Hand-over note, visit to a group of after-school robotics clubs

The clubs want a 3D-printed desktop humanoid robot for children to program. It has two legs, two arms and a head. It must really step, lifting one foot and then the other, and it must also roll across a table or smooth floor at 0.3 m/s or more. It changes between the two by itself. They will take 150 a year.

- Storage: empty-handed with its arms down, it goes into a locker space 175 mm high, 165 mm wide and 80 mm deep. Mass under 400 g, so a child can carry it in one hand.
- Movement: the head turns at least 80 degrees each way, and each arm swings through at least 160 degrees from near hanging. A hand holds a 10 g prop. We supply a toy sword that a child can take out.
- It notices a wall 300 mm ahead, and shows faces and short words on its chest.
- Power: 7.4 V rechargeable battery, 27 W peak load at most for motors and electronics (conversion losses apart), and 20 minutes of mixed play per charge. The clubs' chargers give 8.4 V, 0.3 A through a 3.5 x 1.3 mm barrel plug.
- Programs arrive by Wi-Fi, or by micro-USB leads with grips up to 10.6 x 8.5 mm.
- One switch stops all movement. Switch, charging and USB must be reachable whether it stands to walk or to roll. It must stay standing with the power off.
- Use is indoors, dry, up to 30 °C.

Our shop has filament, resin and nylon-powder printers, a laser cutter, a small mill and lathe, and an electronics bench. Outside firms do moulding, sheet metal, turned parts, rubber and circuit boards, and we buy standard parts from stock.

---

**How few motors can both walk and roll**

The 27 W limit settles the legs. A micro servo draws about 0.7 A at stall and as it starts, so 3.5 W at 5 V. The neck and two shoulders take three. Legs with hip, knee and ankle would add six, and nine servos with 2 W of electronics come to 33.5 W. Legs of two joints with separate drive wheels also need nine. Both lose.

I make the foot do both jobs. Each foot is a round disc on an endless servo, hung from an ankle that tilts sideways. With the discs flat, the robot leans onto one sole and that servo turns the body about it, which makes a step. With the ankles swung out a quarter turn, the discs stand on edge as wheels. That is two servos a leg and seven in all: 7 x 0.7 A, plus 0.4 A for display, controller and sensor, is 5.3 A, or 26.5 W.

At 600 degrees a second (100 rpm), 0.3 m/s needs a wheel of at least 58 mm. I take 68 mm over the tyre, which gives 0.36 m/s. Flat, the feet then span 147 mm with 11 mm between them. Each sole's inner edge is 7 mm from the centreline, so the body's weight need not shift far to stand on one foot.

**What each axis needs**

I take 330 g, so 3.24 N. The servo is the MG90S class: metal gears, 13.4 g, 0.18 N m at stall, and I allow 0.09 N m for long. Standard-size servos at about 40 g would use 280 g of the 400.

- Ankle, carrying: the axis is 23 mm from the centreline, so 3.24 N x 23 mm = 0.075 N m. That is within the 0.09, but the heat of a long hold is still open.
- Ankle, pushing off: the sole's outer edge is 16.5 + 32.5 = 49 mm from the axis. With the whole weight there it needs 0.16 N m. That is below stall but above the lasting rating, so a push must be short.
- Foot, turning on its sole: at a friction of 1 and even pressure, 3.24 N x 2/3 x 32.5 mm = 0.07 N m.
- Shoulder: a 10 g sword, with its middle some 60 mm from the axis, needs 0.006 N m. The neck's axis is upright but for the lean of a step, so it lifts almost nothing. Both use the ankle's servo, so that one spare serves all five of these joints.

**Ankles between two plates**

The leg arch is one piece with a 3.2 mm plate in front of the ankles and a 3.6 mm plate behind. The tilt servo lies front to back between them. Its horn sits in the rear plate, and a 6.7 mm pivot pin turns in the front one. Hung on the horn alone, the leg would load one short servo shaft with all the bending; the pin shares it from the other side.

The tilt axis is 17.5 mm above the floor when rolling and 19 mm when walking. Two wheels need a third support, so each ankle carries a skid. Its heel touches the floor 23 to 27 mm behind the robot's middle, while the wheels touch 2.5 mm in front of it. The servos and battery sit mostly behind the wheel line. A toe in front runs 0.8 mm clear and catches the robot when it brakes.

The tyre is a bought nitrile O-ring, 4 mm cord and 58 mm bore, stretched into the disc's groove.

**Three servos in one chest**

The neck servo stands upright between the two shoulder servos, with 0.3 mm on each side. The shoulder towers reach 34.9 mm from the middle, just through the walls of a torso 64 mm wide. One servo frame locates all three and screws under the torso's roof. The torso is 55 mm deep and 71 mm high, and splits at 52.4 mm, so that both halves print open and the chest is wired before it is closed.

Each shoulder piece closes round its horn with the arm, a flat plate ending in an open five-sided claw. The claw doesn't move. A gripper would need an eighth servo, and 30 W. The sword holds itself in the claw with a sprung leaf.

**Printing**

I print the body in PLA by filament. It is stiff, comes in black, cream and red, and softens far above 30 °C. Nylon powder would free the shapes but is more flexible and needs dyeing. Walls are 1.8 mm. Each piece gets a flat face to print on, and overhangs become slopes or short bridges. Loaded pieces get thicker printed walls, and the ankle prints on its base so that its layers run along the skid. Push fits have 0.2 mm and turning fits 0.3 mm. Most screws are 2 mm tapping screws in 1.6 mm holes.

**Power, boards and leads**

The battery is a two-cell lithium-polymer pack, 600 mAh, whose protection circuit allows 8 A. The draw is up to 4.5 A when it is nearly empty. A 9 V-format block can't give that.

A D1 mini Wi-Fi module plugs into a carrier board of our own design, in FR4 with 2 oz copper. This holds the 5 V converter, a 6.3 A fuse and keyed sockets for the inner leads. The rocker switch holds a transistor on, so opening it, or a broken switch lead, cuts every drive. Switch, USB and charging sockets are in the back, clear of the wheels.

An HC-SR04 ultrasonic sensor forms the eyes. The 16 x 8 LED display sits behind a printed grille with one hole to each dot.

The leg leads loop between the legs and rise through a 9.6 x 5.6 mm duct that passes a servo plug. The sensor's lead follows the head in a curved slot in the torso's roof.

**Order of assembly and service**

1. Screw the lower torso to the leg arch and fit the board.
2. Build each ankle with its servos and foot, push it up into the arch, then add the horn screw, pivot pin and locking screw.
3. Fit the switch, plugs and display.
4. Build the three servos into their frame and the upper torso, plug in their leads, and close the chest.
5. Add the arms, then the head shell, face, sensor, lid and headband, and last the sword.

The battery slides in from the left side. It can go in before the legs, or later in the walking stance with the left arm raised; in the rolling stance the wheel stands 3 mm from its door.

**Check against the brief**

- Locker 175 x 165 x 80 mm: met. 155 x 147 x 68 mm walking; 153.5 mm high and 128 mm wide rolling.
- Under 400 g: 330 g estimated, to be weighed.
- 0.3 m/s: 0.36 m/s at the servo's listed speed; to be tested on the floor.
- Stepping: 0.16 of 0.18 N m with the whole weight on one edge, though the other sole shares it. At a 25 degree lean the free foot clears the floor by 7 mm. Changing stance: the sole's inner edge is 25 mm from the axis, so 3.24 N x 25 mm = 0.08 N m, or 0.11 with a friction of 1. Torque suffices on paper; both are to be tested.
- Head 80 degrees each way: met, 90. Arms 160 degrees: met, 180, starting 6 degrees forward of hanging.
- 10 g prop: met for torque. Printed solid, the sword's 10 cm³ would weigh 12 g, so its infill must be thinned. The sword's mass and grip are to be tested.
- Wall at 300 mm, and chest display: provided; to be tested in the shell.
- 7.4 V: met. 27 W: 26.5 W on the 5 V rail, with the converter's losses on top; the margin is thin, so the servos' stall current is to be tested.
- 20 minutes: to be tested. 7.4 V x 0.6 Ah = 4.4 Wh allows 13 W on average, before losses.
- Charger, USB, Wi-Fi, and one switch reachable in both stances: met. The charging socket is 3.5 x 1.3 mm, the USB window of 13 x 10 mm passes the 10.6 x 8.5 grip, and the wheels stand beside the torso, not behind it.
- Standing without power: gear friction must hold the ankles, each against up to 1.62 N x 16 mm = 0.026 N m when rolling; to be tested with both arms forward, and switched off in mid-step. If they slip when rolling, they need a stop at that angle; if in mid-step, a brake that holds without power.
- 30 °C: missed. PLA bears the room's heat, but nothing yet limits the heat of a joint that is held. The converter's copper may pass 120 °C if the peak load lasted, an estimate to be tested, so peaks must stay brief. A child who holds all its joints can make them last, and a single held joint puts 3.5 W into its servo, which that copper hardly feels. Before any robot goes to the clubs, the carrier board must get a thermal cut-out on that copper, which breaks the rocker switch's line before the battery below gets too hot, must also cut off any servo that stays stalled before the PLA round it softens, and must pass a test with one servo stalled and with all seven. The limits of both have to be worked out. The cut-out must open early enough for the battery, yet let 20 minutes of play pass, and must not set the robot moving again as it cools. The cut-off can't go by current alone: if current follows torque, a push-off takes 0.7 A x 0.16 / 0.18 = 0.62 A, close to a stall's 0.7 A. It must go by time as well, and how long the PLA bears a stalled servo needs a trial.
- 150 a year: not shown. It means three robots a week, of 20 printed pieces each; machine hours are not costed, and must be worked out before release.

Some weak spots stay open. The foot servo's shaft alone carries the foot, and sees 3.24 N x 32.5 mm = 0.105 N m of bending at push-off. Its bearing must survive a trial at that load, or the foot needs a second bearing in the ankle. The low toe catches hard stops, so the wheels take 0.5 s to start or stop. Whatever a child's program asks, the controller must also change the stance one ankle at a time, raise the arm to 45 degrees while the ankle beside it passes between 0 and 40, and never turn both ankles beyond 110, where the feet would meet. The model still lacks the firmware for these rules, the carrier board's thermal cut-out and its cut-off for stalled servos.

design.py (build123d, millimetres) builds the pieces and their assembly, and ends with product, the parts list, where each made piece names the folder of its shop programs. Its other words: bodies: what moves as one, the first standing still; joins: how the copies of a body hold; joints: a tree, each at 0 in the pose drawn; rolls: how it runs on the floor; cables: drawn only; order: each copy with the way it comes from, and how far; show: about six seconds of the product at work; along: threaded on before the wire is fixed; yearly: how many are made in a year; spec: the ratings, loads, sizes and flows of such a product; turn: leaves its place by turning; drives: what moves each axis; tools: tool points with their payload; balances: it walks, flies, swims or balances. Part 1 of 2:

FILE: design.py
"""Humanoid: a printed biped that walks on two round feet, or swings them out and rolls on them.

It stands in the rolling stance. Left and right are the robot's own: its left side is at +x.
"""
from itertools import product as combinations
from math import cos, radians, sin, sqrt, tan

from build123d import *


# Printed fits and walls
WALL = 1.8
SLIP = 0.2
RUN = 0.3
PILOT_D = 1.6  # for 2 mm tapping screws
CLEAR_D = 2.4
SINK_D, SINK = 4.8, 1.8  # counterbore for a 2 mm pan head
BOSS_D = 5.4
LEAD_IN = 0.4
LIP = 1.2
LAYER = 0.2

# Micro servo, to the MG90S's drawing: heights from the case's base, lengths from the shaft
SERVO_L, SERVO_W, SERVO_H = 22.8, 12.2, 32.5  # the height is to the spline's tip
SERVO_NEAR = 6
SERVO_FAR = SERVO_L - SERVO_NEAR
SERVO_MID = SERVO_L / 2 - SERVO_NEAR
CASE_H, TOWER_H, TOWER_D, IDLER_D, IDLER_H = 22.5, 28.5, 11.8, 5.2, 2.8
EAR_Z, EAR_T, EAR_SPAN, EAR_PITCH = 18.5, 2.5, 32, 27.8
EAR_HOLES = (SERVO_MID - EAR_PITCH / 2, SERVO_MID + EAR_PITCH / 2)
LEAD_Z, LEAD_W, LEAD_ROOT = 3, 3.6, 1.2  # the fixed lead, and how far it stands out when folded
LEAD_WAY_W, LEAD_WAY_DEPTH = LEAD_W + 4 * SLIP, LEAD_ROOT + 2 * RUN
SPLINE_D, SPLINE_ROOT_D, SPLINE_TEETH = 4.8, 4.4, 20
JOURNAL_Z, SHAFT_SCREW_D, SHAFT_THREAD = 23, 2.5, 5
POCKET = SERVO_W / 2 + SLIP  # half the width of a servo's pocket
HORN_D, HORN_H, HORN_T, HORN_WEB = 7, 4.2, 1.5, 1
HORN_REACH, HORN_TIP_D, HORN_HOLES = 11.5, 4, (6, 8.5, 11)
HORN_TOP = SERVO_H + HORN_WEB
HORN_PLAY, HORN_SKIN = 0.1, 1.4  # round a horn, and between it and its screw's head
HORN_CLEAR_D, HORN_SINK_D, HORN_SINK = 2.9, 5.3, 1.6  # for an M2.5 button head

# Ankle and foot, in the ankle's frame: origin on the tilt axis, x outward and z up when the sole lies flat
ANKLE_X = 23
FOOT_OFFSET, FOOT_Y, SOLE = 16.5, -2.5, -19
TYRE_D, TYRE_CORD, TYRE_Z = 68, 4, 3
FOOT_D, FOOT_T, GROOVE_SLOPE = 65, 7, 40
ANKLE_Z = TYRE_D / 2 - FOOT_OFFSET
ANKLE_BASE, ANKLE_TOP, ANKLE_INNER = -11.2, 15.5, -11
ANKLE_FRONT, ANKLE_REAR, CHEEK_T = -15.8, 19.5, 2.4
CHEEK_OUTER, CHEEK_KNEE, CHEEK_NECK = 18.7, -1.5, 4.5
POST_INNER, POST_OUTER, POST_TOP = 20, 24.4, -2
CRADLE_FRONT, WALLS_REAR = -5, 17
BRIDGE_W, BRIDGE_DEPTH, BRIDGE_TOP = 16.6, 6.5, 21.6
TILT_SERVO_Y = -10.2
FOOT_SERVO_Z = SOLE + HORN_SINK + HORN_SKIN + HORN_TOP
SKID_T, SKID_H, SKID_UNDER = 3.4, 4, -15
SKID_FRONT, SKID_REAR, HEEL_START, HEEL_L = -32, 28, 8, 5
TOE_LIFT, TOE_RAMP, TOE_L, TOE_START = 0.8, 1, 3, -18  # the toe's runner, which just clears the floor as the robot drives

# Leg arch: origin midway between the ankle axes
LEG_H, LEG_R, HIP_X = 29, 7, 24
CROTCH_X, CROTCH_Z = 3, 19.3
LEG_FRONT_T, LEG_REAR_T = 3.2, 3.6
LEG_FRONT, LEG_REAR = ANKLE_FRONT - 2 * SLIP, TILT_SERVO_Y + HORN_TOP + HORN_SKIN - LEG_REAR_T  # the plates' inner faces
DECK_T, SPINE_W, SPINE_T, SPINE_EDGE = 2, 16, 5.4, 2.4
LEG_SCREWS = [(x, y) for x in (-3.2, 3.2) for y in (-3.5, 17)]
DUCT_Y, DUCT_W, DUCT_L = -11, 9.6, 5.6  # passes a servo plug
PIN_HEAD_D, PIN_HEAD_H, PIN_HEAD_EDGE = 11.5, 3.6, 0.6
PIVOT_D, PIVOT_HUB, PIVOT_END = 7, 10.4, TILT_SERVO_Y - 2 * SLIP  # the leg's bore, and the hub behind the cheek
PIN_D, PIN_GROOVE, PIN_SCREW_Y, PIN_SCREW_L = PIVOT_D - RUN, 0.8, PIVOT_END - 2, 6
PIN_SCREW_X = PIN_GROOVE - PIN_D / 2 - PIN_SCREW_L
PIN_SEAT = LEG_FRONT - LEG_FRONT_T - SLIP

# Torso: origin in the middle of its underside
TORSO_Z = ANKLE_Z + LEG_H
TORSO_W, TORSO_H = 64, 71
TORSO_D = 55
TORSO_EDGE, TORSO_CORNER = 4.5, 14
TORSO = (TORSO_W, TORSO_D, TORSO_H, TORSO_EDGE, TORSO_CORNER)
INSIDE_X, INSIDE_Y = TORSO_W / 2 - WALL, TORSO_D / 2 - WALL
SEAM_Z, SEAM_LIP_H = 52.4, 3
WINDOW_W, WINDOW_H, WINDOW_CORNER, WINDOW_Z = 50, 24.4, 2.5, 43.4
GRILLE_T, GRILLE_BORDER, GRILLE_HOLE, GRILLE_COLUMNS, GRILLE_ROWS = 1, 1.2, 1.6, 20, 10
SHOULDER_Z = 57.5
SHOULDER_SERVO_X = SERVO_W / 2 + RUN
BACK_SCREW_X, BACK_SCREW_Z = 10, SEAM_Z + 3.2
SIDE_SCREW_Y, SIDE_SCREW_Z, LUG_W = -13, SEAM_Z - 4, 4.2
SEAT_T = SINK + 1.6  # wall round a sunk screw
SEAT_X = TORSO_W / 2 - SEAT_T
NECK_WAY_R, NECK_WAY_W, NECK_PLUG_Y = 14, 4.6, -12.5

# Servo frame in the upper torso
FRAME_T, FRAME_FRONT, FRAME_POST = 2.2, SERVO_MID - EAR_SPAN / 2, 6.5
NECK_POST_W, NECK_SHIFT = 7.4, 6
FRAME_Z = SHOULDER_Z - POCKET - FRAME_T
FRAME_X = SHOULDER_SERVO_X + EAR_Z
FRAME_REAR = INSIDE_Y - LIP - SLIP
FRAME_SCREWS = [(x, -13) for x in (-13.5, 13.5)]

# Head: origin on the neck axis, in its underside
NECK_GAP = 1
HEAD_W, HEAD_H, HEAD_EDGE, HEAD_CORNER = 59, 35, 2.8, 8.4
HEAD = (HEAD_W, TORSO_D, HEAD_H, HEAD_EDGE, HEAD_CORNER)
LID_Z, LID_LIP_H, BEAD, BEAD_L = 30, 4, 0.4, 12
FACE_W, FACE_Z, FACE_CORNER, FACE_SUNK = 49, 5.2, 2.5, 0.3
FACE_FLANGE, FACE_FLANGE_T = 1, 1
EYE_PITCH, EYE_Z, EYE_PROUD = 26, 19, 4
BAND_Z, BAND_H, BAND_T = 27, 5.6, 1.8
LID_BEAD_Z, PRY_W, PRY_H = LID_Z - LID_LIP_H + 1.4, 8, 1
HOOK, HOOK_L, HOOK_Y, HOOK_Z, BAND_REST_L = 0.5, 8, 16, LID_Z + 1.2, 30
NECK_RECESS, NECK_BOSS_H, NECK_PILOT_D = 4.4, 9.4, 1.4
NECK_SERVO_Z = TORSO_H + NECK_GAP + NECK_RECESS - HORN_TOP

# Shoulder, arm and sword: origin on the shoulder axis in the hub's inner face, x outward, the arm hanging along -y
HUB_X = TORSO_W / 2 + 0.7
HUB_T = SHOULDER_SERVO_X + HORN_TOP - HUB_X
CAP_L, CAP_FLAT, CAP_UP, CAP_DOWN, CAP_DROP, CAP_W = 16.6, 2.6, 7.5, 11.5, 8, 19
CAP_EDGE, CAP_HEEL = 0.5, 1.6
ARM_T = 12
ARM_OUTLINE = [(HUB_T, 4.5), (HUB_T, -CAP_DOWN), (17.8, -29), (19, -32), (24.9, -30.5), (16.4, -1)]
ARM_SCREW = (11.8, -6)
CLAW_AT, CLAW_R, CLAW_WALL, CLAW_TURN = (20.3, -39.5), 7.2, 3.3, 20
GRIP_L, GUARD_T, GUARD_PROUD, GUARD_EDGE = 17, 2.5, 1.3, 0.6
GRIP_PLAY = 0.1
GRIP_FLAT = CLAW_R * cos(radians(36)) - GRIP_PLAY  # from the grip's axis to each flank
GRIP_SHIFT = GRIP_PLAY / cos(radians(72))  # its leaf wedges the grip so far toward the claw's opening, between the fingers
LEAF_T, LEAF_SLIT, LEAF_PRELOAD, LEAF_PAD_L, BARB = 1.6, 1.2, 0.15, 2, 0.45
BLADE_L, BLADE_LEAN, BLADE_R, POINT_L, POINT_R = 68, 27, 6.8, 5.5, 1.8
LEFT_ARM_RAISED, RIGHT_ARM_RAISED = 88, 28

# HC-SR04 ultrasonic module
SENSOR_W, SENSOR_H, PCB_T = 45, 20, 1.6
CAN_D, CAN_L, CAN_MOUTH_D, CAN_DEPTH, DIAPHRAGM_D = 16, 12, 12.6, 4, 9.8
SENSOR_Y = -TORSO_D / 2 - EYE_PROUD + CAN_L
SENSOR_SOCKET = Pos(0, 6.5, -PCB_T) * Rot(0, 180, 0)  # JST XH, on its back

# 16 x 8 LED display
DOT_PITCH, MATRIX, MATRIX_T = 2.5, 20, 6
DISPLAY_W, DISPLAY_H = 53, 30
DISPLAY_Y = -INSIDE_Y + GRILLE_T + SLIP + MATRIX_T
DISPLAY_SOCKET = Pos(16, 0, -PCB_T) * Rot(0, 180, 0)  # JST XH, on its back

# Battery (two 752540 pouch cells), its door, carrier board and switch
BATTERY_L, BATTERY_W, BATTERY_H = 45, 25.5, 16
BATTERY_AT = (-BATTERY_L / 2, 5, WALL + 4)  # middle of its far end's lower edge
PAD_L, PAD_W, PAD_T, PAD_SQUEEZE = 10, 8, 2.5, 0.7
SHEET_L, SHEET_W, SHEET_T, SHEET_RAMP, TAPE_W, TAPE_T = 48.3, 24, 0.4, 2.2, 19, 1.5
BAY_W, BAY_H, BAY_RIBS, BAY_GUIDE_H = BATTERY_W + 4 * SLIP, BATTERY_H + 2, (-14, 14, 24.5), 7
DOOR_Z, DOOR_NOSE, DOOR_HIP, DOOR_SCREW = BATTERY_AT[2] + BATTERY_H / 2, 6.7, 8, -(BAY_W + BOSS_D) / 2
DOOR_EAVES, TONGUE_L, TONGUE_H, DOOR_SWING = 24, 2.2, 24, 15
DOOR_LEAD_X, DOOR_LEAD_W = -7, 6
DOOR_STOP = TORSO_W / 2 - BATTERY_AT[0] - BATTERY_L - PAD_T + PAD_SQUEEZE
DOOR_FACE = Plane((TORSO_W / 2, BATTERY_AT[1], DOOR_Z), x_dir=(0, 1, 0), z_dir=(-1, 0, 0))  # its y points down
BOARD_Z, BOARD_W, BOARD_FRONT, BOARD_REAR, BOARD_CORNER = 24.4, 56, -14, 24, 2.5
BOARD_NOTCH_W, BOARD_NOTCH_Y = 12, -7.8
BOARD_SCREW_X = 24.5
BOARD_SCREWS = [(x, y) for x in (-BOARD_SCREW_X, BOARD_SCREW_X) for y in (-11, 21.2)]
PITCH, XH_PITCH, PIN, CONTACT_GRIP, PIN_HOLE_D = 2.54, 2.5, 0.64, 0.04, 1
PIN_TAIL = 2.5  # as clipped after soldering
HEADER_H, PLUG_L, PLUG_KEY, SOCKET_H, XH_H, XH_PLUG_H = 2.5, 14, 0.9, 8.5, 7, 10
XH_FLANGE_END, XH_FLANGE_W, XH_FLANGE_T = 2.4, 5.7, 0.8  # a JST XHP housing's flange: past the end contacts, across, and thick
NECK_PLUG = (3 * XH_PITCH + 2 * XH_FLANGE_END + 4 * RUN, XH_FLANGE_W + 4 * RUN)  # passes the sensor's JST XHP-4 plug
XT_L, XT_W, XT_H, XT_PLUG_H, XT_PITCH, XT_PIN_D, XT_HOLE_D = 10.2, 5.2, 8, 14, 5, 2, 1.8  # XT30
JACK_L, JACK_W, JACK_H, JACK_AXIS, JACK_PINS = 11.5, 5, 7, 4, (-10, -5)  # DC-002, for a 3.5 x 1.3 barrel plug
SERVO_PORTS = [(-23, -5.8 + 3.7 * k) for k in range(7)]
DISPLAY_PORT, SENSOR_PORT, SWITCH_PORT, POWER_PORT, CHARGE_PORT = (17.3, -2.6), (24.6, -1.5), (17.2, 9.2), (24.6, 11.6), (-16, BOARD_REAR)
MODULE_W, MODULE_L, MODULE_ROWS, MODULE_Y = 25.6, 34.2, 22.86, 6.9  # Wemos D1 mini
USB_WINDOW, CHARGE_WINDOW = (13, 10, 1.5), (10, 10, 2.5)  # pass the largest micro USB plug, 10.6 x 8.5, and the barrel plug's grip
SWITCH_AT, SWITCH_HOLE, SWITCH_DEPTH, SWITCH_TABS = (17.4, 41.8), (8.6, 13.6), 11, 7  # KCD11 cut-out

UP = (Align.CENTER, Align.CENTER, Align.MIN)
DOWN = (Align.CENTER, Align.CENTER, Align.MAX)
CUT = Mode.SUBTRACT
SIDES = (1, -1)


# Features that several pieces share

def block(x, y, z, mode=Mode.ADD):
    """A box between two limits on each axis."""
    with Locations((min(x), min(y), min(z))):
        Box(abs(x[1] - x[0]), abs(y[1] - y[0]), abs(z[1] - z[0]), align=Align.MIN, mode=mode)


def about(width, middle=0):
    return middle - width / 2, middle + width / 2


def bore(d, start, way, depth):
    with Locations(Plane(start, z_dir=way)):
        Cylinder(d / 2, depth, align=UP, mode=CUT)


def mouth(d, start, way):
    """The lead-in chamfer of a bore."""
    with Locations(Plane(start, z_dir=way)):
        Cone(d / 2 + LEAD_IN, d / 2, LEAD_IN, align=UP, mode=CUT)


def flare(width, length, place):
    """The lead-in chamfer of a pocket, whose mouth is at place and looks along its z."""
    loft([place * Pos(0, 0, -z) * Face.make_rect(width + 2 * (LEAD_IN - z), length + 2 * (LEAD_IN - z)) for z in (0, LEAD_IN)], mode=CUT)


def roof_steps(d, roof, span):
    """Where a hole opens in a printed roof: a slot from wall to wall, then a square, so that every bead is a bridge."""
    with Locations(roof):
        Box(d, span, LAYER, align=UP, mode=CUT)
        Box(d, d, 2 * LAYER, align=UP, mode=CUT)


def front_plane(y):
    """x and z as in the piece; it faces forward."""
    return Plane.XZ.offset(-y)


def octagon(width, height, corner):
    with BuildSketch() as outline:
        Rectangle(width, height)
        chamfer(outline.vertices(), corner)
    return outline.sketch


def faceted(width, depth, height, edge, corner, inset=0):
    """The shells' shape: a box with chamfered edges and a facet on each corner, less a wall of inset."""
    with BuildPart() as body:
        with Locations((0, 0, height / 2)):
            Box(width - 2 * inset, depth - 2 * inset, height - 2 * inset)
        chamfer(body.edges(), edge - inset * (2 - sqrt(2)))
        for i, j, k in combinations(SIDES, repeat=3):
            on_facet = (i * (width / 2 - corner - inset * sqrt(3)), j * depth / 2, (1 + k) * height / 2)
            split(bisect_by=Plane(on_facet, z_dir=(i, j, k)), keep=Keep.BOTTOM)
    return body.part


def waist(shell, inset):
    """A shell's plan, less inset all round."""
    width, depth, _, edge, _ = shell
    return octagon(width - 2 * inset, depth - 2 * inset, edge - inset * (2 - sqrt(2)))


def horn_outline(arms, play=0):
    with BuildSketch() as outline:
        Circle(HORN_D / 2 + play)
        root, tip = HORN_D / 2 - 0.5 + play, HORN_TIP_D / 2 + play
        with PolarLocations(0, arms):
            Polygon((0, -root), (HORN_REACH, -tip), (HORN_REACH, tip), (0, root), align=None)
        with PolarLocations(HORN_REACH, arms):
            Circle(tip)
    return outline.sketch


def spline_outline():
    with BuildSketch() as outline:
        radii = (SPLINE_D / 2, SPLINE_ROOT_D / 2) * SPLINE_TEETH
        Polygon(*[polar(r, 180 * k / SPLINE_TEETH) for k, r in enumerate(radii)], align=None)
    return outline.sketch


def polar(radius, angle):
    return Vector(radius * cos(radians(angle)), radius * sin(radians(angle)))


def row(count, pitch):
    return [(k - (count - 1) / 2) * pitch for k in range(count)]


def pins(count, pitch, low, high, mode=Mode.ADD):
    """A row of square contact pins along x, or the sprung contacts that grip them."""
    side = PIN - CONTACT_GRIP if mode == CUT else PIN
    for x in row(count, pitch):
        block(about(side, x), about(side), (low, high), mode)


# Printed pieces: torso

def door_outline(play=0):
    """Uncovers the battery and its plug, with a nose for the door's screw and a hipped top that prints without support."""
    half, high, ridge = BAY_W / 2, BAY_H / 2, -DOOR_EAVES - DOOR_HIP
    with BuildSketch() as outline:
        Polygon((half, high), (half, -DOOR_EAVES), (half - DOOR_HIP, ridge), (DOOR_HIP - half, ridge), (-half, -DOOR_EAVES), (-half, -high),
                (-half - DOOR_NOSE, DOOR_NOSE - high), (-half - DOOR_NOSE, high - DOOR_NOSE), (-half, high), align=None)
        if play:
            offset(amount=-play, kind=Kind.INTERSECTION)
    return outline.sketch


def make_lower_torso():
    battery_x, battery_y, battery_z = BATTERY_AT
    with BuildPart() as torso:
        add(faceted(*TORSO))
        add(faceted(*TORSO, WALL), mode=CUT)
        split(bisect_by=Plane.XY.offset(SEAM_Z), keep=Keep.BOTTOM)

        # Lip for the upper torso, on a 45 degree ledge
        ledge = LIP + SLIP
        with BuildPart() as lip:
            extrude(Plane.XY.offset(SEAM_Z - 2 * ledge) * waist(TORSO, WALL), 2 * ledge)
            extrude(Plane.XY.offset(SEAM_Z) * waist(TORSO, WALL + SLIP), SEAM_LIP_H)
            chamfer(lip.edges().group_by(Axis.Z)[-1], RUN)
            block(about(2 * BACK_SCREW_X + 7), (FRAME_REAR, INSIDE_Y), (SEAM_Z, BACK_SCREW_Z + 3))
            chamfer(lip.edges().group_by(Axis.Z)[-1].sort_by(Axis.Y)[-1], LEAD_IN)
            loft([Plane.XY.offset(SEAM_Z - 2 * ledge) * waist(TORSO, WALL), Plane.XY.offset(SEAM_Z - ledge) * waist(TORSO, WALL + ledge)], ruled=True, mode=CUT)
            extrude(Plane.XY.offset(SEAM_Z - ledge) * waist(TORSO, WALL + ledge), 10, mode=CUT)
            block(about(TORSO_W), (-TORSO_D, DISPLAY_Y + 2 * PCB_T), (0, TORSO_H), CUT)
            block(about(TORSO_W), (FRAME_FRONT, SERVO_FAR + RUN), (SEAM_Z - ledge, TORSO_H), CUT)  # room for the shoulder servos
        for x in (-BACK_SCREW_X, BACK_SCREW_X):
            bore(CLEAR_D, (x, FRAME_REAR, BACK_SCREW_Z), (0, 1, 0), WALL)
        bore(TOWER_D + 2 * SLIP, (-TORSO_W / 2, 0, SHOULDER_Z), (1, 0, 0), TORSO_W)

        # Chest window and the grille behind it
        extrude(front_plane(-INSIDE_Y) * Pos(0, WINDOW_Z) * octagon(WINDOW_W, WINDOW_H, WINDOW_CORNER), WALL, mode=CUT)
        low, high = about(WINDOW_H + 2 * GRILLE_BORDER, WINDOW_Z)
        with BuildSketch(Plane.YZ):
            Polygon((-INSIDE_Y, low - GRILLE_T), (GRILLE_T - INSIDE_Y, low), (GRILLE_T - INSIDE_Y, high), (-INSIDE_Y, high), align=None)
        extrude(amount=WINDOW_W / 2 + GRILLE_BORDER, both=True)

        with BuildPart() as fittings:
            # Rails for the display
            for side in SIDES:
                block((side * WINDOW_W / 2, side * TORSO_W / 2), (DISPLAY_Y - 2, DISPLAY_Y + 2 * PCB_T), (0, SEAM_Z - 3 * ledge))
            block(about(DISPLAY_W + 2 * SLIP), (DISPLAY_Y - SLIP, DISPLAY_Y + PCB_T + SLIP), (WINDOW_Z - DISPLAY_H / 2, SEAM_Z), CUT)
            # Posts for the carrier board
            with Locations(BOARD_SCREWS):
                Cylinder(BOSS_D / 2, BOARD_Z, align=UP)
            for x, y in BOARD_SCREWS:
                if y > 0:
                    block(about(BOSS_D, x), (y, TORSO_D / 2), (0, BOARD_Z))
                bore(PILOT_D, (x, y, BOARD_Z), (0, 0, -1), 6)
            # Battery bay: ribs with side guides, an end stop, and the boss for the door's screw
            for x in BAY_RIBS:
                block(about(WALL, x), about(BAY_W + 2 * WALL, battery_y), (0, battery_z + BAY_GUIDE_H))
            block(about(TORSO_W), about(BAY_W, battery_y), (battery_z - SHEET_T, BOARD_Z), CUT)
            for x in BAY_RIBS[:2]:
                flare(2 * BATTERY_H, BAY_W, Plane((x + WALL / 2, battery_y, battery_z + BATTERY_H), x_dir=(0, 0, 1), z_dir=(1, 0, 0)).location)
            block((-TORSO_W / 2, battery_x), about(BATTERY_W / 2, battery_y), (0, DOOR_Z + PAD_W / 2))
            block((BOARD_SCREW_X - BOSS_D / 2, SEAT_X), about(BOSS_D, battery_y + DOOR_SCREW), (0, DOOR_Z + 3))
            # Seats of the side screws
            for side in SIDES:
                low = SIDE_SCREW_Z - SINK_D
                with BuildSketch(front_plane(SIDE_SCREW_Y)):
                    Polygon((side * SEAT_X, SEAM_Z), (side * SEAT_X, low), (side * TORSO_W / 2, low - SEAT_T), (side * TORSO_W / 2, SEAM_Z), align=None)
                extrude(amount=SINK_D / 2 + LIP, both=True)
            add(faceted(*TORSO, WALL / 2), mode=Mode.INTERSECT)
        for side in SIDES:
            outside = (side * TORSO_W / 2, SIDE_SCREW_Y, SIDE_SCREW_Z)
            bore(CLEAR_D, outside, (-side, 0, 0), SEAT_T)
            bore(SINK_D, outside, (-side, 0, 0), SINK)

        # The battery slides in through the left side
        extrude(DOOR_FACE * door_outline(), SEAT_T, mode=CUT)
        bore(PILOT_D, (SEAT_X, battery_y + DOOR_SCREW, DOOR_Z), (-1, 0, 0), BOSS_D)

        # Leg screws and the way for the leg leads
        for x, y in LEG_SCREWS:
            bore(CLEAR_D, (x, y, 0), (0, 0, 1), WALL)
        with BuildSketch():
            with Locations((0, DUCT_Y)):
                RectangleRounded(DUCT_W, DUCT_L, 1)
        extrude(amount=WALL, mode=CUT)

        # Switch, programming port and charging port: in the back, clear of the wheels
        block(about(SWITCH_HOLE[0], SWITCH_AT[0]), (INSIDE_Y, TORSO_D), about(SWITCH_HOLE[1], SWITCH_AT[1]), CUT)
        with BuildSketch(front_plane(INSIDE_Y)):
            with Locations((0, BOARD_Z + PCB_T + SOCKET_H + HEADER_H / 2)):
                add(octagon(*USB_WINDOW))
            with Locations((CHARGE_PORT[0], BOARD_Z + PCB_T + JACK_AXIS)):
                add(octagon(*CHARGE_WINDOW))
        extrude(amount=-WALL, mode=CUT)

        # The grille's holes: one for each dot, and a border round them
        columns, rows = row(GRILLE_COLUMNS, DOT_PITCH), row(GRILLE_ROWS, DOT_PITCH)
        with Locations([(x, GRILLE_T / 2 - INSIDE_Y, WINDOW_Z + z) for x in columns for z in rows if abs(x) < columns[-1] or abs(z) < rows[-1]]):
            Box(GRILLE_HOLE, GRILLE_T, GRILLE_HOLE, mode=CUT)
    return torso.part


def make_battery_door():
    # Flush in the left side; it is opened only to renew the battery, in the walking stance
    edge, low = BAY_W / 2 - SLIP, PAD_W / 2
    with BuildPart() as door:
        extrude(door_outline(SLIP), SEAT_T)
        # A tongue hooks behind the wall, opposite the screw
        with BuildSketch(Plane.XY.offset(WALL + SLIP / 2)):
            Polygon((edge, low + TONGUE_L), (edge + TONGUE_L, low), (edge + TONGUE_L, low - TONGUE_H), (edge, low - TONGUE_H), align=None)
        extrude(amount=SEAT_T - WALL - SLIP / 2, dir=(0, 0, 1))
        # Seat of the foam pad, and a groove in which the battery's leads pass the board
        with BuildSketch(Plane.YZ):
            Polygon((-low, SEAT_T), (low + DOOR_STOP - SEAT_T, SEAT_T), (low, DOOR_STOP), (-low, DOOR_STOP), align=None)
        extrude(amount=PAD_L / 2, both=True)
        block(about(DOOR_LEAD_W, DOOR_LEAD_X), (-TORSO_H, -low - 1), (WALL, SEAT_T), CUT)
        bore(CLEAR_D, (DOOR_SCREW, 0, 0), (0, 0, 1), SEAT_T)
        bore(SINK_D, (DOOR_SCREW, 0, 0), (0, 0, 1), SINK)
    return door.part


def make_upper_torso():
    with BuildPart() as torso:
        add(faceted(*TORSO))
        add(faceted(*TORSO, WALL), mode=CUT)
        split(bisect_by=Plane.XY.offset(SEAM_Z), keep=Keep.TOP)
        extrude(front_plane(-INSIDE_Y) * Pos(0, WINDOW_Z) * octagon(WINDOW_W, WINDOW_H, WINDOW_CORNER), WALL, mode=CUT)
        # Room for the grille's upper border
        border = 2 * (GRILLE_BORDER + SLIP)
        block(about(WINDOW_W + border), (-INSIDE_Y - SLIP, GRILLE_T - INSIDE_Y), about(WINDOW_H + border, WINDOW_Z), CUT)

        with BuildPart() as fittings:
            # Posts for the servo frame, and fins that keep the display down
            for x, y in FRAME_SCREWS:
                with Locations((x, y, FRAME_Z + FRAME_T)):
                    Cylinder(BOSS_D / 2, TORSO_H, align=UP)
                bore(PILOT_D, (x, y, FRAME_Z + FRAME_T), (0, 0, 1), 7)
            for x in (-20, 20):
                block(about(WALL, x), about(7, DISPLAY_Y), (WINDOW_Z + DISPLAY_H / 2 + SLIP, TORSO_H))
            # Lugs for the side screws, which keep the front of the seam shut
            for side in SIDES:
                block((side * (SEAT_X - BOSS_D), side * SEAT_X), about(LUG_W, SIDE_SCREW_Y), (SIDE_SCREW_Z - 3, TORSO_H))
                bore(PILOT_D, (side * SEAT_X, SIDE_SCREW_Y, SIDE_SCREW_Z), (-side, 0, 0), BOSS_D)
            chamfer(fittings.edges().group_by(Axis.Z)[0], LEAD_IN)
            add(faceted(*TORSO, WALL / 2), mode=Mode.INTERSECT)

        # Slots for the shoulder servos' towers
        with BuildSketch(Plane.YZ):
            for y, d in ((0, TOWER_D + 2 * SLIP), (TOWER_D / 2, IDLER_D + 2 * RUN)):
                with Locations((y, SHOULDER_Z)):
                    Circle(d / 2)
                    Rectangle(d, SHOULDER_Z - SEAM_Z, align=(Align.CENTER, Align.MAX))
        extrude(amount=TORSO_W, both=True, mode=CUT)

        # Neck hole, and the arc in which the sensor's lead follows the head, with a way for its plug
        with BuildSketch(Plane.XY.offset(TORSO_H)):
            Circle(TOWER_D / 2 + SLIP)
            SlotArc(Edge.make_circle(NECK_WAY_R, start_angle=165, end_angle=375), NECK_WAY_W)
            with Locations((0, NECK_PLUG_Y)):
                RectangleRounded(*NECK_PLUG, 1)
        extrude(amount=-WALL, mode=CUT)
        for x in (-BACK_SCREW_X, BACK_SCREW_X):
            bore(CLEAR_D, (x, INSIDE_Y, BACK_SCREW_Z), (0, 1, 0), WALL)
    return torso.part


def make_servo_frame():
    # Carries the neck servo upright between the two shoulder servos
    near, far = -SERVO_NEAR - SLIP, SERVO_FAR + SLIP
    neck_seat, post_top = NECK_SERVO_Z + EAR_Z - FRAME_Z, SHOULDER_Z + 4 - FRAME_Z
    with BuildPart() as frame:
        with BuildSketch():
            with Locations((0, FRAME_FRONT)):
                Rectangle(2 * FRAME_X, FRAME_REAR - FRAME_FRONT, align=(Align.CENTER, Align.MIN))
            with Locations(FRAME_SCREWS):
                Circle(BOSS_D / 2 + 0.5)
                Circle(CLEAR_D / 2, mode=CUT)
            with Locations((0, SERVO_MID)):
                Rectangle(2 * POCKET, far - near, mode=CUT)
            # The neck servo is let down beside its place, with its lead in a notch, and then slid onto its posts
            with Locations((NECK_SHIFT, SERVO_MID)):
                Rectangle(2 * POCKET, far - near, mode=CUT)
            with Locations((NECK_SHIFT, near)):
                Rectangle(LEAD_WAY_W, 2 * LEAD_WAY_DEPTH, mode=CUT)
        extrude(amount=FRAME_T)
        for span in ((FRAME_FRONT, near), (far, far + near - FRAME_FRONT)):
            block(about(NECK_POST_W), span, (0, neck_seat))
        for side in SIDES:
            block((side * POCKET, side * FRAME_X), (far, FRAME_REAR), (0, neck_seat))
            for span in ((FRAME_FRONT, near), (far, FRAME_REAR)):
                block((side * (FRAME_X - FRAME_POST), side * FRAME_X), span, (FRAME_T, post_top))
            for y in EAR_HOLES:
                bore(PILOT_D, (side * FRAME_X, y, SHOULDER_Z - FRAME_Z), (-side, 0, 0), FRAME_POST)
            bore(PILOT_D, (side * BACK_SCREW_X, FRAME_REAR, BACK_SCREW_Z - FRAME_Z), (0, -1, 0), FRAME_REAR - far)
        for y in EAR_HOLES:
            bore(PILOT_D, (0, y, neck_seat), (0, 0, -1), 7)
        flare(2 * POCKET + NECK_SHIFT, far - near, Pos(NECK_SHIFT / 2, SERVO_MID, neck_seat))
        for side in SIDES:
            flare(2 * FRAME_POST, far - near, Pos(side * FRAME_X, SERVO_MID, post_top))
    return frame.part


# Printed pieces: legs

def touch(point, side):
    """Where a leg's straight edge from point runs into the round end about the ankle axis."""
    way = Vector(point) - Vector(ANKLE_X, 0)
    along, across = LEG_R ** 2 / way.length ** 2, LEG_R * sqrt(way.length ** 2 - LEG_R ** 2) / way.length ** 2
    return Vector(ANKLE_X, 0) + way * along + Vector(-way.Y, way.X) * across * side


def make_leg_arch():
    hip, crotch = (HIP_X, LEG_H), (CROTCH_X, CROTCH_Z)
    with BuildPart() as arch:
        with BuildSketch(mode=Mode.PRIVATE) as legs:
            with BuildLine():
                Polyline(touch(crotch, 1), crotch, (0, CROTCH_Z), (0, LEG_H), hip, touch(hip, -1))
                ThreePointArc(touch(hip, -1), (ANKLE_X, -LEG_R), touch(crotch, 1))
            mirror(make_face(), about=Plane.YZ)
        extrude(front_plane(LEG_FRONT) * legs.sketch, LEG_FRONT_T, dir=(0, -1, 0))
        extrude(front_plane(LEG_REAR) * legs.sketch, LEG_REAR_T, dir=(0, 1, 0))
        block(about(2 * HIP_X), (LEG_FRONT, LEG_REAR), (LEG_H - DECK_T, LEG_H))
        # The deck is open where the foot servos swing past, beside a spine
        block(about(2 * HIP_X), about(SERVO_L + 4 * RUN, FOOT_Y + SERVO_MID), (LEG_H - DECK_T, LEG_H), CUT)
        with BuildSketch(front_plane(LEG_REAR)) as spine:
            with Locations((0, LEG_H)):
                Rectangle(SPINE_W, SPINE_T, align=(Align.CENTER, Align.MAX))
            chamfer(spine.vertices().group_by(Axis.Y)[0], SPINE_EDGE)
        extrude(amount=LEG_REAR - LEG_FRONT)
        for x, y in LEG_SCREWS:
            bore(PILOT_D, (x, y, LEG_H), (0, 0, -1), SPINE_T)
        with BuildSketch(Plane.XY.offset(LEG_H)):
            with Locations((0, DUCT_Y)):
                RectangleRounded(DUCT_W, DUCT_L, 1)
        extrude(amount=-SPINE_T, mode=CUT)

        for x in (ANKLE_X, -ANKLE_X):
            bore(PIVOT_D, (x, LEG_FRONT, 0), (0, -1, 0), LEG_FRONT_T)
            mouth(PIVOT_D, (x, LEG_FRONT - LEG_FRONT_T, 0), (0, 1, 0))
            # The tilt servo's horn slides up this groove in the rear plate
            with BuildSketch(front_plane(LEG_REAR)):
                with Locations((x, 0)):
                    add(horn_outline(1, HORN_PLAY), rotation=90)
                    Rectangle(HORN_D + 2 * HORN_PLAY, LEG_R, align=(Align.CENTER, Align.MAX))
            extrude(amount=LEG_REAR - TILT_SERVO_Y - HORN_TOP, mode=CUT)
            bore(HORN_CLEAR_D, (x, LEG_REAR, 0), (0, 1, 0), LEG_REAR_T)
    return arch.part


def make_pivot_pin():
    """Turns in the leg's front plate. A screw's point locks it by a shallow groove deep in the ankle's hub, where it is hardly bent."""
    groove, root = PIN_SCREW_Y - PIN_SEAT, PIN_D / 2 - PIN_GROOVE
    with BuildPart() as pin:
        Cylinder(PIN_HEAD_D / 2, PIN_HEAD_H, align=DOWN)
        Cylinder(PIN_D / 2, PIVOT_END - PIN_SEAT, align=UP)
        chamfer(pin.edges().group_by(Axis.Z)[0], PIN_HEAD_EDGE)
        chamfer(pin.edges().group_by(Axis.Z)[-1], LEAD_IN)
        with BuildSketch(Plane.XZ):
            Polygon((root, groove + SLIP), (root, groove - SLIP), (PIN_D / 2, groove - SLIP - PIN_GROOVE), (PIN_D / 2, groove + SLIP + PIN_GROOVE), align=None)
        revolve(axis=Axis.Z, mode=CUT)
    return pin.part


def make_left_ankle():
    behind_cheek, tilt_seat = ANKLE_FRONT + CHEEK_T, TILT_SERVO_Y + EAR_Z
    foot_seat, floor, toe = FOOT_SERVO_Z - EAR_Z - EAR_T, -SERVO_NEAR - SLIP, TOE_LIFT - ANKLE_Z
    with BuildPart() as ankle:
        # Skid: a bar forward, whose toe catches the robot when it brakes, and a heel on which it leans when it rolls
        with BuildSketch(Plane.XY.offset(ANKLE_BASE)) as skid:
            Polygon((SKID_UNDER, SKID_FRONT), (SKID_UNDER + SKID_H, SKID_FRONT), (SKID_UNDER + SKID_H, SKID_REAR), (-ANKLE_Z, SKID_REAR),
                    (-ANKLE_Z, SKID_REAR - HEEL_L), (SKID_UNDER, HEEL_START), (SKID_UNDER, TOE_START), (toe, SKID_FRONT + TOE_RAMP + TOE_L),
                    (toe, SKID_FRONT + TOE_RAMP), align=None)
            ends = skid.vertices().group_by(Axis.Y)
            fillet(ends[0] + ends[1] + ends[-1], 1.2)
        extrude(amount=SKID_T, dir=(0, 0, 1))

        # Front cheek
        with BuildSketch(front_plane(ANKLE_FRONT)):
            Polygon((ANKLE_INNER, ANKLE_BASE), (CHEEK_OUTER, ANKLE_BASE), (CHEEK_OUTER, CHEEK_KNEE), (CHEEK_NECK, CHEEK_KNEE + CHEEK_OUTER - CHEEK_NECK),
                    (CHEEK_NECK, ANKLE_TOP), (ANKLE_INNER, ANKLE_TOP), align=None)
        extrude(amount=-CHEEK_T)

        # Cradle of the tilt servo: floor, two walls, and a bridge for its ear screw; both leads rise in front of it
        block(about(2 * POCKET), (CRADLE_FRONT, tilt_seat), (ANKLE_BASE, floor))
        block((ANKLE_INNER, -POCKET), (behind_cheek, WALLS_REAR), (ANKLE_BASE, ANKLE_TOP))
        block((POCKET, FOOT_OFFSET - POCKET), (CRADLE_FRONT, WALLS_REAR), (ANKLE_BASE, ANKLE_TOP))
        with BuildSketch(front_plane(tilt_seat)) as bridge:
            with Locations((0, ANKLE_TOP)):
                Rectangle(BRIDGE_W, BRIDGE_TOP - ANKLE_TOP, align=(Align.CENTER, Align.MIN))
            chamfer(bridge.vertices().group_by(Axis.Y)[-1], 3.5)
        extrude(amount=BRIDGE_DEPTH)
        with BuildSketch(front_plane(tilt_seat)) as pocket:
            Rectangle(2 * POCKET, SERVO_FAR + RUN, align=(Align.CENTER, Align.MIN))
            chamfer(pocket.vertices().group_by(Axis.Y)[-1], 0.8)
        extrude(amount=EAR_Z, mode=CUT)
        bore(PILOT_D, (0, tilt_seat, EAR_HOLES[1]), (0, -1, 0), BRIDGE_DEPTH)
        block(about(LEAD_WAY_W), (CRADLE_FRONT, tilt_seat), (floor - LEAD_WAY_DEPTH, floor), CUT)  # its lead slides in along this groove

        # Hub of the pivot pin, and the screw that locks the pin
        with BuildSketch(Plane.YZ.offset(-POCKET)):
            Polygon((behind_cheek, behind_cheek - PIVOT_END - PIVOT_HUB / 2), (PIVOT_END, -PIVOT_HUB / 2), (PIVOT_END, PIVOT_HUB / 2), (behind_cheek, PIVOT_HUB / 2), align=None)
        extrude(amount=POCKET + PIVOT_HUB / 2, dir=(1, 0, 0))
        bore(PIN_D + SLIP, (0, ANKLE_FRONT, 0), (0, 1, 0), PIVOT_END - ANKLE_FRONT)
        mouth(PIN_D + SLIP, (0, ANKLE_FRONT, 0), (0, 1, 0))
        bore(PILOT_D, (ANKLE_INNER, PIN_SCREW_Y, 0), (1, 0, 0), -ANKLE_INNER)
        bore(SINK_D - 2 * SLIP, (ANKLE_INNER, PIN_SCREW_Y, 0), (1, 0, 0), PIN_SCREW_X - ANKLE_INNER + 3 * SLIP)

        # Seat of the foot servo, with a low outer wall that ends in a post
        block((FOOT_OFFSET - POCKET, POST_OUTER), (behind_cheek, CRADLE_FRONT), (ANKLE_BASE, foot_seat))
        block((POCKET, POST_OUTER), (CRADLE_FRONT, ANKLE_REAR), (ANKLE_BASE, foot_seat))
        block((FOOT_OFFSET + POCKET, POST_OUTER), (behind_cheek, ANKLE_REAR), (ANKLE_BASE, POST_TOP))
        with BuildSketch(Plane.XY.offset(ANKLE_BASE)) as post:
            with Locations((POST_INNER, ANKLE_FRONT)):
                Rectangle(POST_OUTER - POST_INNER, CHEEK_T, align=Align.MIN)
            chamfer(post.vertices().group_by(Axis.Y)[0], 1)
        extrude(amount=POST_TOP - ANKLE_BASE)
        block(about(2 * POCKET, FOOT_OFFSET), about(SERVO_L + 2 * SLIP, FOOT_Y + SERVO_MID), (ANKLE_BASE, foot_seat), CUT)
        flare(2 * (POCKET - LEAD_IN), SERVO_L + 2 * SLIP, Pos(FOOT_OFFSET, FOOT_Y + SERVO_MID, foot_seat))
        for y in EAR_HOLES:
            bore(PILOT_D, (FOOT_OFFSET, FOOT_Y + y, foot_seat), (0, 0, -1), foot_seat - ANKLE_BASE)
    return ankle.part


def make_right_ankle():
    with BuildPart() as ankle:
        add(mirror(make_left_ankle(), about=Plane.YZ, mode=Mode.PRIVATE))
    return ankle.part


def make_foot():
    """Origin in the middle of the sole."""
    ring, cord, horn_seat = (TYRE_D - TYRE_CORD) / 2, TYRE_CORD / 2, FOOT_SERVO_Z - HORN_TOP - SOLE
    with BuildPart() as foot:
        Cylinder(FOOT_D / 2, FOOT_T, align=UP)
        # Tyre groove; its upper flank slopes, to print without support
        with BuildSketch(Plane.XZ):
            with Locations((ring, TYRE_Z)):
                Circle(cord)
                with Locations(Rot(Z=GROOVE_SLOPE)):
                    Rectangle(2 * cord, cord, align=(Align.MIN, Align.MIN))
                Rectangle(cord, 2 * cord, align=(Align.MIN, Align.CENTER))
        revolve(axis=Axis.Z, mode=CUT)
        # Horn recess and the shaft's screw
        extrude(Plane.XY.offset(horn_seat) * horn_outline(2, HORN_PLAY), FOOT_T, mode=CUT)
        mouth(HORN_D + 2 * HORN_PLAY, (0, 0, FOOT_T), (0, 0, -1))
        bore(HORN_CLEAR_D, (0, 0, 0), (0, 0, 1), horn_seat)
        bore(HORN_SINK_D, (0, 0, 0), (0, 0, 1), HORN_SINK)
        roof_steps(HORN_CLEAR_D, (0, 0, HORN_SINK), HORN_SINK_D)
    return foot.part


# Printed pieces: arms

def make_left_shoulder():
    tower, tower_r, horn_r = SHOULDER_SERVO_X + TOWER_H + RUN - HUB_X, TOWER_D / 2 + RUN, HORN_D / 2 + HORN_PLAY
    with BuildPart() as shoulder:
        with BuildSketch() as cap:
            Polygon((0, -CAP_DOWN), (CAP_L, -CAP_DOWN), (CAP_L, CAP_UP - CAP_DROP), (CAP_FLAT, CAP_UP), (0, CAP_UP), align=None)
            fillet(cap.vertices().group_by(Axis.X)[-1], 1.5)
        extrude(amount=CAP_W / 2, both=True)
        chamfer([e for e in shoulder.edges() if abs(e.center().Z) > CAP_W / 2 - SLIP and e.center().X > 0], CAP_EDGE)
        # The corners toward the hand are bevelled, to pass under the turned head
        for side in SIDES:
            split(bisect_by=Plane((0, CAP_HEEL - CAP_DOWN, side * CAP_W / 2), z_dir=(0, -1, side)), keep=Keep.BOTTOM)
        block((HUB_T, CAP_L), (-CAP_DOWN, CAP_UP), about(ARM_T + SLIP), CUT)
        # Room for the servo's tower, and the horn's recess, which the arm closes
        with BuildSketch():
            Polygon((0, 0), (HUB_T, 0), (HUB_T, horn_r), (tower + tower_r - horn_r, horn_r), (tower, tower_r), (0, tower_r), align=None)
        revolve(axis=Axis.X, mode=CUT)
        extrude(Plane((HUB_T, 0, 0), x_dir=(0, -1, 0), z_dir=(1, 0, 0)) * horn_outline(1, HORN_PLAY), -HORN_T - HORN_PLAY, mode=CUT)
        # The arm's screw goes in through the rear cheek
        bore(CLEAR_D, (*ARM_SCREW, -CAP_W / 2), (0, 0, 1), CAP_W / 2)
        bore(SINK_D, (*ARM_SCREW, -CAP_W / 2), (0, 0, 1), SINK)
    return shoulder.part


def make_right_shoulder():
    with BuildPart() as shoulder:
        add(mirror(make_left_shoulder(), about=Plane.XY, mode=Mode.PRIVATE))
    return shoulder.part


def make_arm():
    """The claw is a pentagon with one side left open."""
    corners = [90 - CLAW_TURN + 72 * k for k in range(-2, 3)]
    inner = [Vector(CLAW_AT) + polar(CLAW_R, a) for a in corners]
    outer = [Vector(CLAW_AT) + polar(CLAW_R + CLAW_WALL / cos(radians(36)), a) for a in corners[1:-1]]
    tips = [inner[0] + polar(CLAW_WALL, corners[0] + 36), inner[-1] + polar(CLAW_WALL, corners[-1] - 36)]
    with BuildPart() as arm:
        with BuildSketch() as outline:
            Polygon(*ARM_OUTLINE, align=None)
            Polygon(tips[0], *outer, tips[1], *inner[::-1], align=None)
            rounded = (*tips, inner[0], inner[-1], outer[0], outer[-1], Vector(ARM_OUTLINE[0]))
            fillet([v for v in outline.vertices() if any((Vector(v) - p).length < SLIP for p in rounded)], 1)
            with Locations(ARM_SCREW):
                Circle(PILOT_D / 2, mode=CUT)
        extrude(amount=ARM_T / 2, both=True)
        # The pilot hole keeps its edges, and so does the palm, on which the sword's barb catches
        square = (Vector(ARM_SCREW), (inner[1] + inner[2]) / 2)
        chamfer(arm.faces().filter_by(Plane.XY).edges().filter_by(lambda e: all((e.center() - p - Vector(0, 0, e.center().Z)).length > PILOT_D for p in square)), LEAD_IN)
        # The shaft's screw
        bore(HORN_CLEAR_D, (HUB_T, 0, 0), (1, 0, 0), HORN_SKIN)
        bore(HORN_SINK_D, (HUB_T + HORN_SKIN, 0, 0), (1, 0, 0), CAP_L)
    return arm.part


def pentagon(radius, lift=None):
    """Stands on one side, on y = 0 unless its centre is lifted."""
    with BuildSketch() as outline:
        with Locations((0, lift or radius * cos(radians(36)))):
            RegularPolygon(radius, 5, rotation=90)
    return outline.sketch


def make_sword():
    """Five-sided like the claw. It lies on one flank: x along the grip, from the guard's underside."""
    grip_r = GRIP_FLAT / cos(radians(36))
    leaf = Plane((0, 0, GRIP_FLAT), x_dir=(1, 0, 0), z_dir=(0, sin(radians(18)), cos(radians(18))))
    blade = Plane((GUARD_T, 0, 0), x_dir=polar(1, 90 - BLADE_LEAN), z_dir=polar(1, -BLADE_LEAN))
    with BuildPart() as sword:
        extrude(Plane.YZ * pentagon(grip_r), -GRIP_L)
        chamfer(sword.faces().sort_by(Axis.X)[0].edges(), LEAD_IN)
        with BuildPart() as upper:
            extrude(blade.offset(BLADE_L) * pentagon(BLADE_R), -BLADE_L - BLADE_R)
            loft([blade.offset(BLADE_L) * pentagon(BLADE_R), blade.offset(BLADE_L + POINT_L) * pentagon(POINT_R, BLADE_R * cos(radians(36)))], ruled=True)
            split(bisect_by=Plane.YZ.offset(GUARD_T), keep=Keep.TOP)
        with BuildPart() as guard:
            extrude(Plane.YZ * pentagon(grip_r + GUARD_PROUD / cos(radians(36)), GRIP_FLAT), GUARD_T)
            chamfer(guard.faces().sort_by(Axis.X)[-1].edges(), GUARD_EDGE)
        # The flank toward the palm is a leaf: its pad presses on the palm, and its square barb springs out under the claw.
        # A push on the leaf's end frees the sword
        with BuildSketch(leaf):
            with Locations((0, GRIP_FLAT - LEAF_T)):
                Rectangle(GRIP_L, LEAF_SLIT, align=Align.MAX)
        extrude(amount=2 * CLAW_R, both=True, mode=CUT)
        pad, catch, end = GRIP_FLAT + GRIP_PLAY + GRIP_SHIFT * cos(radians(36)) + LEAF_PRELOAD, -ARM_T - SLIP / 2, 2 * LEAD_IN - GRIP_L
        with BuildSketch(leaf.offset(2)):
            Polygon((catch + 2 * LEAF_PAD_L, GRIP_FLAT), (catch + LEAF_PAD_L, pad), (catch, pad), (catch, pad + BARB), (catch - BARB, pad + BARB),
                    (end, GRIP_FLAT), (end, GRIP_FLAT - LEAF_T), (catch + 2 * LEAF_PAD_L, GRIP_FLAT - LEAF_T), align=None)
        extrude(amount=-CLAW_R)
        block(about(2 * GRIP_L), about(4 * CLAW_R), (-CLAW_R, 0), CUT)
    return sword.part


# Printed pieces: head

def face_outline(grow):
    """The face's window, grown at its sides and chin; it is open toward the lid."""
    with BuildSketch() as outline:
        with Locations((0, FACE_Z - grow)):
            Rectangle(FACE_W + 2 * grow, LID_Z - FACE_Z + grow, align=(Align.CENTER, Align.MIN))
        chamfer(outline.vertices().group_by(Axis.Y)[0], FACE_CORNER + grow * (2 - sqrt(2)))
    return outline.sketch


def bead(x, z, way, proud):
    """Section of a snap bead that reaches along way through the mating face at x; its long ramp leads."""
    with BuildSketch(Plane.XZ) as outline:
        Polygon((x - way * SLIP, z - proud - SLIP - LEAD_IN), (x + way * proud, z), (x - way * SLIP, z + proud + SLIP), align=None)
    return outline.sketch

def hook(x, z, way, proud):
    """Section of a snap hook that reaches along way through the mating face at x: a ramp below, and a square ledge on top at z."""
    with BuildSketch(Plane.XZ) as outline:
        Polygon((x - way * SLIP, z), (x + way * proud, z), (x + way * proud, z - RUN), (x - way * SLIP, z - RUN - proud - SLIP), align=None)
    return outline.sketch


def make_head():
    face_back = -INSIDE_Y + FACE_FLANGE_T + SLIP
    with BuildPart() as head:
        add(faceted(*HEAD))
        add(faceted(*HEAD, WALL), mode=CUT)
        split(bisect_by=Plane.XY.offset(LID_Z), keep=Keep.BOTTOM)
        extrude(Plane.XY.offset(EYE_Z) * waist(HEAD, WALL), HEAD_H, mode=CUT)
        extrude(front_plane(-INSIDE_Y) * face_outline(0), WALL, mode=CUT)
        with BuildPart() as fittings:
            # Rails that back the face and take the sensor's board
            for side in SIDES:
                block((side * (SENSOR_W / 2 - 1), side * HEAD_W / 2), (face_back, SENSOR_Y + 2 * PCB_T), (0, LID_Z - LID_LIP_H - 1))
            block(about(SENSOR_W + 2 * SLIP), (SENSOR_Y - SLIP, SENSOR_Y + PCB_T + SLIP), (EYE_Z - SENSOR_H / 2, LID_Z), CUT)
            # Beam over the neck horn
            block(about(HEAD_W), about(HORN_D + 2 * WALL), (0, NECK_RECESS + HORN_SKIN))
            with PolarLocations(HORN_HOLES[1], 2):
                Cylinder(BOSS_D / 2, NECK_BOSS_H, align=UP)
            add(faceted(*HEAD, WALL / 2), mode=Mode.INTERSECT)
        extrude(horn_outline(2, HORN_PLAY), NECK_RECESS, mode=CUT)
        mouth(HORN_D + 2 * HORN_PLAY, (0, 0, 0), (0, 0, 1))
        bore(HORN_CLEAR_D, (0, 0, 0), (0, 0, 1), NECK_RECESS + HORN_SKIN)
        roof_steps(HORN_CLEAR_D, (0, 0, NECK_RECESS), HORN_D)
        for side in SIDES:
            bore(NECK_PILOT_D, (side * HORN_HOLES[1], 0, 0), (0, 0, 1), NECK_BOSS_H)
            roof_steps(NECK_PILOT_D, (side * HORN_HOLES[1], 0, NECK_RECESS), HORN_TIP_D + 1)
            extrude(bead(side * (HEAD_W / 2 - WALL), LID_BEAD_Z, side, BEAD + 0.1), BEAD_L / 2 + RUN, both=True, mode=CUT)
        block(about(PRY_W), (INSIDE_Y, TORSO_D / 2), (LID_Z - PRY_H, LID_Z), CUT)  # notch to prise the lid off
        # A ledge at the back, on which the band rests as it does on the eyes in front
        with BuildSketch(Plane.YZ):
            with Locations((TORSO_D / 2, BAND_Z)):
                Polygon((0, 0), (0, -LIP - LEAD_IN), (LIP, -LEAD_IN), (LIP, 0), align=None)
        extrude(amount=BAND_REST_L / 2, both=True)
        # Way for the sensor's lead and its plug
        with BuildSketch():
            with Locations((0, NECK_PLUG_Y)):
                RectangleRounded(*NECK_PLUG, 1)
        extrude(amount=WALL, mode=CUT)
    return head.part


def make_head_lid():
    with BuildPart() as lid:
        add(faceted(*HEAD))
        split(bisect_by=Plane.XY.offset(LID_Z), keep=Keep.TOP)
        extrude(Plane.XY.offset(LID_Z) * waist(HEAD, WALL + SLIP), -LID_LIP_H)
        chamfer(lid.edges().group_by(Axis.Z)[0], RUN)
        block(about(HEAD_W), (-TORSO_D, SENSOR_Y + 2 * PCB_T), (0, LID_Z), CUT)
        extrude(Plane.XY.offset(HEAD_H - WALL) * waist(HEAD, WALL + SLIP + LIP), -HEAD_H, mode=CUT)
        for side in SIDES:
            # A bead for the head, and grooves for the band's hooks
            extrude(bead(side * (HEAD_W / 2 - WALL), LID_BEAD_Z, side, BEAD), BEAD_L / 2, both=True)
            for y in (-HOOK_Y, HOOK_Y):
                extrude(Pos(0, y, 0) * hook(side * HEAD_W / 2, HOOK_Z + SLIP / 2, -side, HOOK + SLIP / 2), HOOK_L / 2 + RUN, both=True, mode=CUT)
            # A fin keeps the sensor down
            block(about(WALL, side * EYE_PITCH / 2), about(6, SENSOR_Y), (EYE_Z + SENSOR_H / 2 + SLIP, HEAD_H - WALL))
    return lid.part


def make_face_plate():
    with BuildPart() as face:
        extrude(front_plane(-INSIDE_Y + SLIP / 2) * face_outline(-SLIP / 2), WALL - FACE_SUNK + SLIP / 2)
        extrude(front_plane(-INSIDE_Y + SLIP / 2) * face_outline(FACE_FLANGE), -FACE_FLANGE_T)
        for x in about(EYE_PITCH):
            back = (x, -INSIDE_Y + SLIP / 2 + FACE_FLANGE_T, EYE_Z)
            bore(CAN_D + 2 * SLIP, back, (0, -1, 0), 2 * WALL)
            mouth(CAN_D + 2 * SLIP, back, (0, -1, 0))
    return face.part


def make_headband():
    with BuildPart() as band:
        extrude(waist(HEAD, -BAND_T), BAND_H)
        extrude(waist(HEAD, -SLIP), BAND_H, mode=CUT)
        chamfer(band.faces().sort_by(Axis.Z)[0].inner_wires()[0].edges(), LEAD_IN)
        # Four hooks near the corners snap into the lid; the band comes off when its sides are spread
        for side, y in combinations(SIDES, (-HOOK_Y, HOOK_Y)):
            extrude(Pos(0, y, 0) * hook(side * HEAD_W / 2, HOOK_Z - BAND_Z, -side, HOOK), HOOK_L / 2, both=True)
    return band.part


# Carrier board

def board_outline():
    half, notch = BOARD_W / 2, BOARD_NOTCH_W / 2
    right = [(notch - 1, BOARD_NOTCH_Y), (notch, BOARD_NOTCH_Y - 1), (notch, BOARD_FRONT), (half, BOARD_FRONT), (half, BOARD_REAR - BOARD_CORNER), (half - BOARD_CORNER, BOARD_REAR)]
    return right + [(-x, y) for x, y in right[::-1]]


def board_pins():
    holes = [(x + along, y) for x, y in SERVO_PORTS for along in row(3, PITCH)]
    holes += [(x, y + along) for (x, y), count in ((DISPLAY_PORT, 4), (SENSOR_PORT, 4)) for along in row(count, XH_PITCH)]
    holes += [(x, SWITCH_PORT[1]) for x in about(XH_PITCH, SWITCH_PORT[0])] + [(CHARGE_PORT[0], CHARGE_PORT[1] + along) for along in JACK_PINS]
    return holes + [(x, MODULE_Y + along) for x in about(MODULE_ROWS) for along in row(8, PITCH)]


def make_carrier_board():
    with BuildPart() as board:
        with BuildSketch():
            Polygon(*board_outline(), align=None)
            with Locations(BOARD_SCREWS):
                Circle(1.1, mode=CUT)
            with Locations(board_pins()):
                Circle(PIN_HOLE_D / 2, mode=CUT)
            with Locations([(POWER_PORT[0], y) for y in about(XT_PITCH, POWER_PORT[1])]):
                Circle(XT_HOLE_D / 2, mode=CUT)
        extrude(amount=PCB_T)
    return board.part


# Bought parts

def make_servo_case():
    """Origin on the shaft's axis in the base; the case runs along +x."""
    with BuildPart() as case:
        with BuildSketch():
            with Locations((SERVO_MID, 0)):
                RectangleRounded(SERVO_L, SERVO_W, 0.8)
        extrude(amount=CASE_H)
        chamfer(case.faces().sort_by(Axis.Z)[0].edges(), LEAD_IN)
        with BuildSketch(Plane.XY.offset(EAR_Z)):
            with Locations((SERVO_MID, 0)):
                RectangleRounded(EAR_SPAN, SERVO_W, 0.8)
            with Locations([(x, 0) for x in EAR_HOLES]):
                Circle(1.1, mode=CUT)
            with Locations([(x, 0) for x in about(EAR_SPAN, SERVO_MID)]):
                Rectangle(3, 1.1, mode=CUT)
        extrude(amount=EAR_T)
        with Locations((0, 0, CASE_H)):
            Cylinder(TOWER_D / 2, TOWER_H - CASE_H, align=UP)
        with Locations((TOWER_D / 2, 0, CASE_H)):
            Cylinder(IDLER_D / 2, IDLER_H, align=UP)
        bore(SPLINE_D + 0.06, (0, 0, JOURNAL_Z), (0, 0, 1), TOWER_H)
        # Seams of the base and the gear cover, the four case screws, and the root of the lead
        for z in (LEAD_Z + 1.2, EAR_Z - 1.5):
            with BuildSketch(Plane.XY.offset(z)):
                with Locations((SERVO_MID, 0)):
                    Rectangle(SERVO_L, SERVO_W)
                    RectangleRounded(SERVO_L - 0.4, SERVO_W - 0.4, 0.6, mode=CUT)
            extrude(amount=0.2, mode=CUT)
        for x, y in combinations(about(SERVO_L - 4, SERVO_MID), about(SERVO_W - 4)):
            bore(2.4, (x, y, 0), (0, 0, 1), 0.5)
        block((-SERVO_NEAR - LEAD_ROOT, -SERVO_NEAR), about(LEAD_W), about(LEAD_ROOT, LEAD_Z))
    return case.part


def make_servo_shaft():
    with BuildPart() as shaft:
        with Locations((0, 0, JOURNAL_Z)):
            Cylinder(SPLINE_D / 2, TOWER_H + RUN - JOURNAL_Z, align=UP)
        extrude(Plane.XY.offset(TOWER_H + RUN) * spline_outline(), SERVO_H - TOWER_H - RUN)
        bore(SHAFT_SCREW_D, (0, 0, SERVO_H), (0, 0, -1), SHAFT_THREAD)
    return shaft.part


def make_horn(arms):
    """Origin in the middle of its outer face."""
    with BuildPart() as horn:
        extrude(horn_outline(arms), -HORN_T)
        Cylinder(HORN_D / 2, HORN_H, align=DOWN)
        extrude(Plane.XY.offset(-HORN_WEB) * spline_outline(), -HORN_H, mode=CUT)
        Hole(HORN_CLEAR_D / 2)
        for reach in HORN_HOLES:
            with PolarLocations(reach, arms):
                Hole(0.6)
    return horn.part


def make_screw(d, length, head_d, head_h):
    with BuildPart() as screw:
        with BuildSketch(Plane.XZ):
            Polygon((0, -length), (0.1 * d, -length), (d / 2, 0.8 * d - length), (d / 2, 0), (head_d / 2, 0),
                    (head_d / 2, head_h / 2), (head_d / 3, head_h), (0, head_h), align=None)
        revolve(axis=Axis.Z)
        with Locations((0, 0, head_h)):
            for turn in (0, 90):
                Box(d, d / 4, head_h / 2, rotation=(0, 0, turn), align=DOWN, mode=CUT)
    return screw.part


def make_horn_screw():
    """ISO 7380 M2.5 x 6."""
    shank, length, head, height = SHAFT_SCREW_D / 2, 6, 2.35, 1.4
    with BuildPart() as screw:
        with BuildSketch(Plane.XZ):
            with BuildLine():
                Polyline((1, height), (0, height), (0, -length), (shank - RUN, -length), (shank, RUN - length), (shank, 0), (head, 0), (head, SLIP))
                RadiusArc((head, SLIP), (1, height), -2.8)
            make_face()
        revolve(axis=Axis.Z)
        with BuildSketch(Plane.XY.offset(height)):
            RegularPolygon(0.75, 6, major_radius=False)
        extrude(amount=-1, mode=CUT)
    return screw.part


def make_tyre():
    with BuildPart() as tyre:
        Torus((TYRE_D - TYRE_CORD) / 2, TYRE_CORD / 2)
    return tyre.part
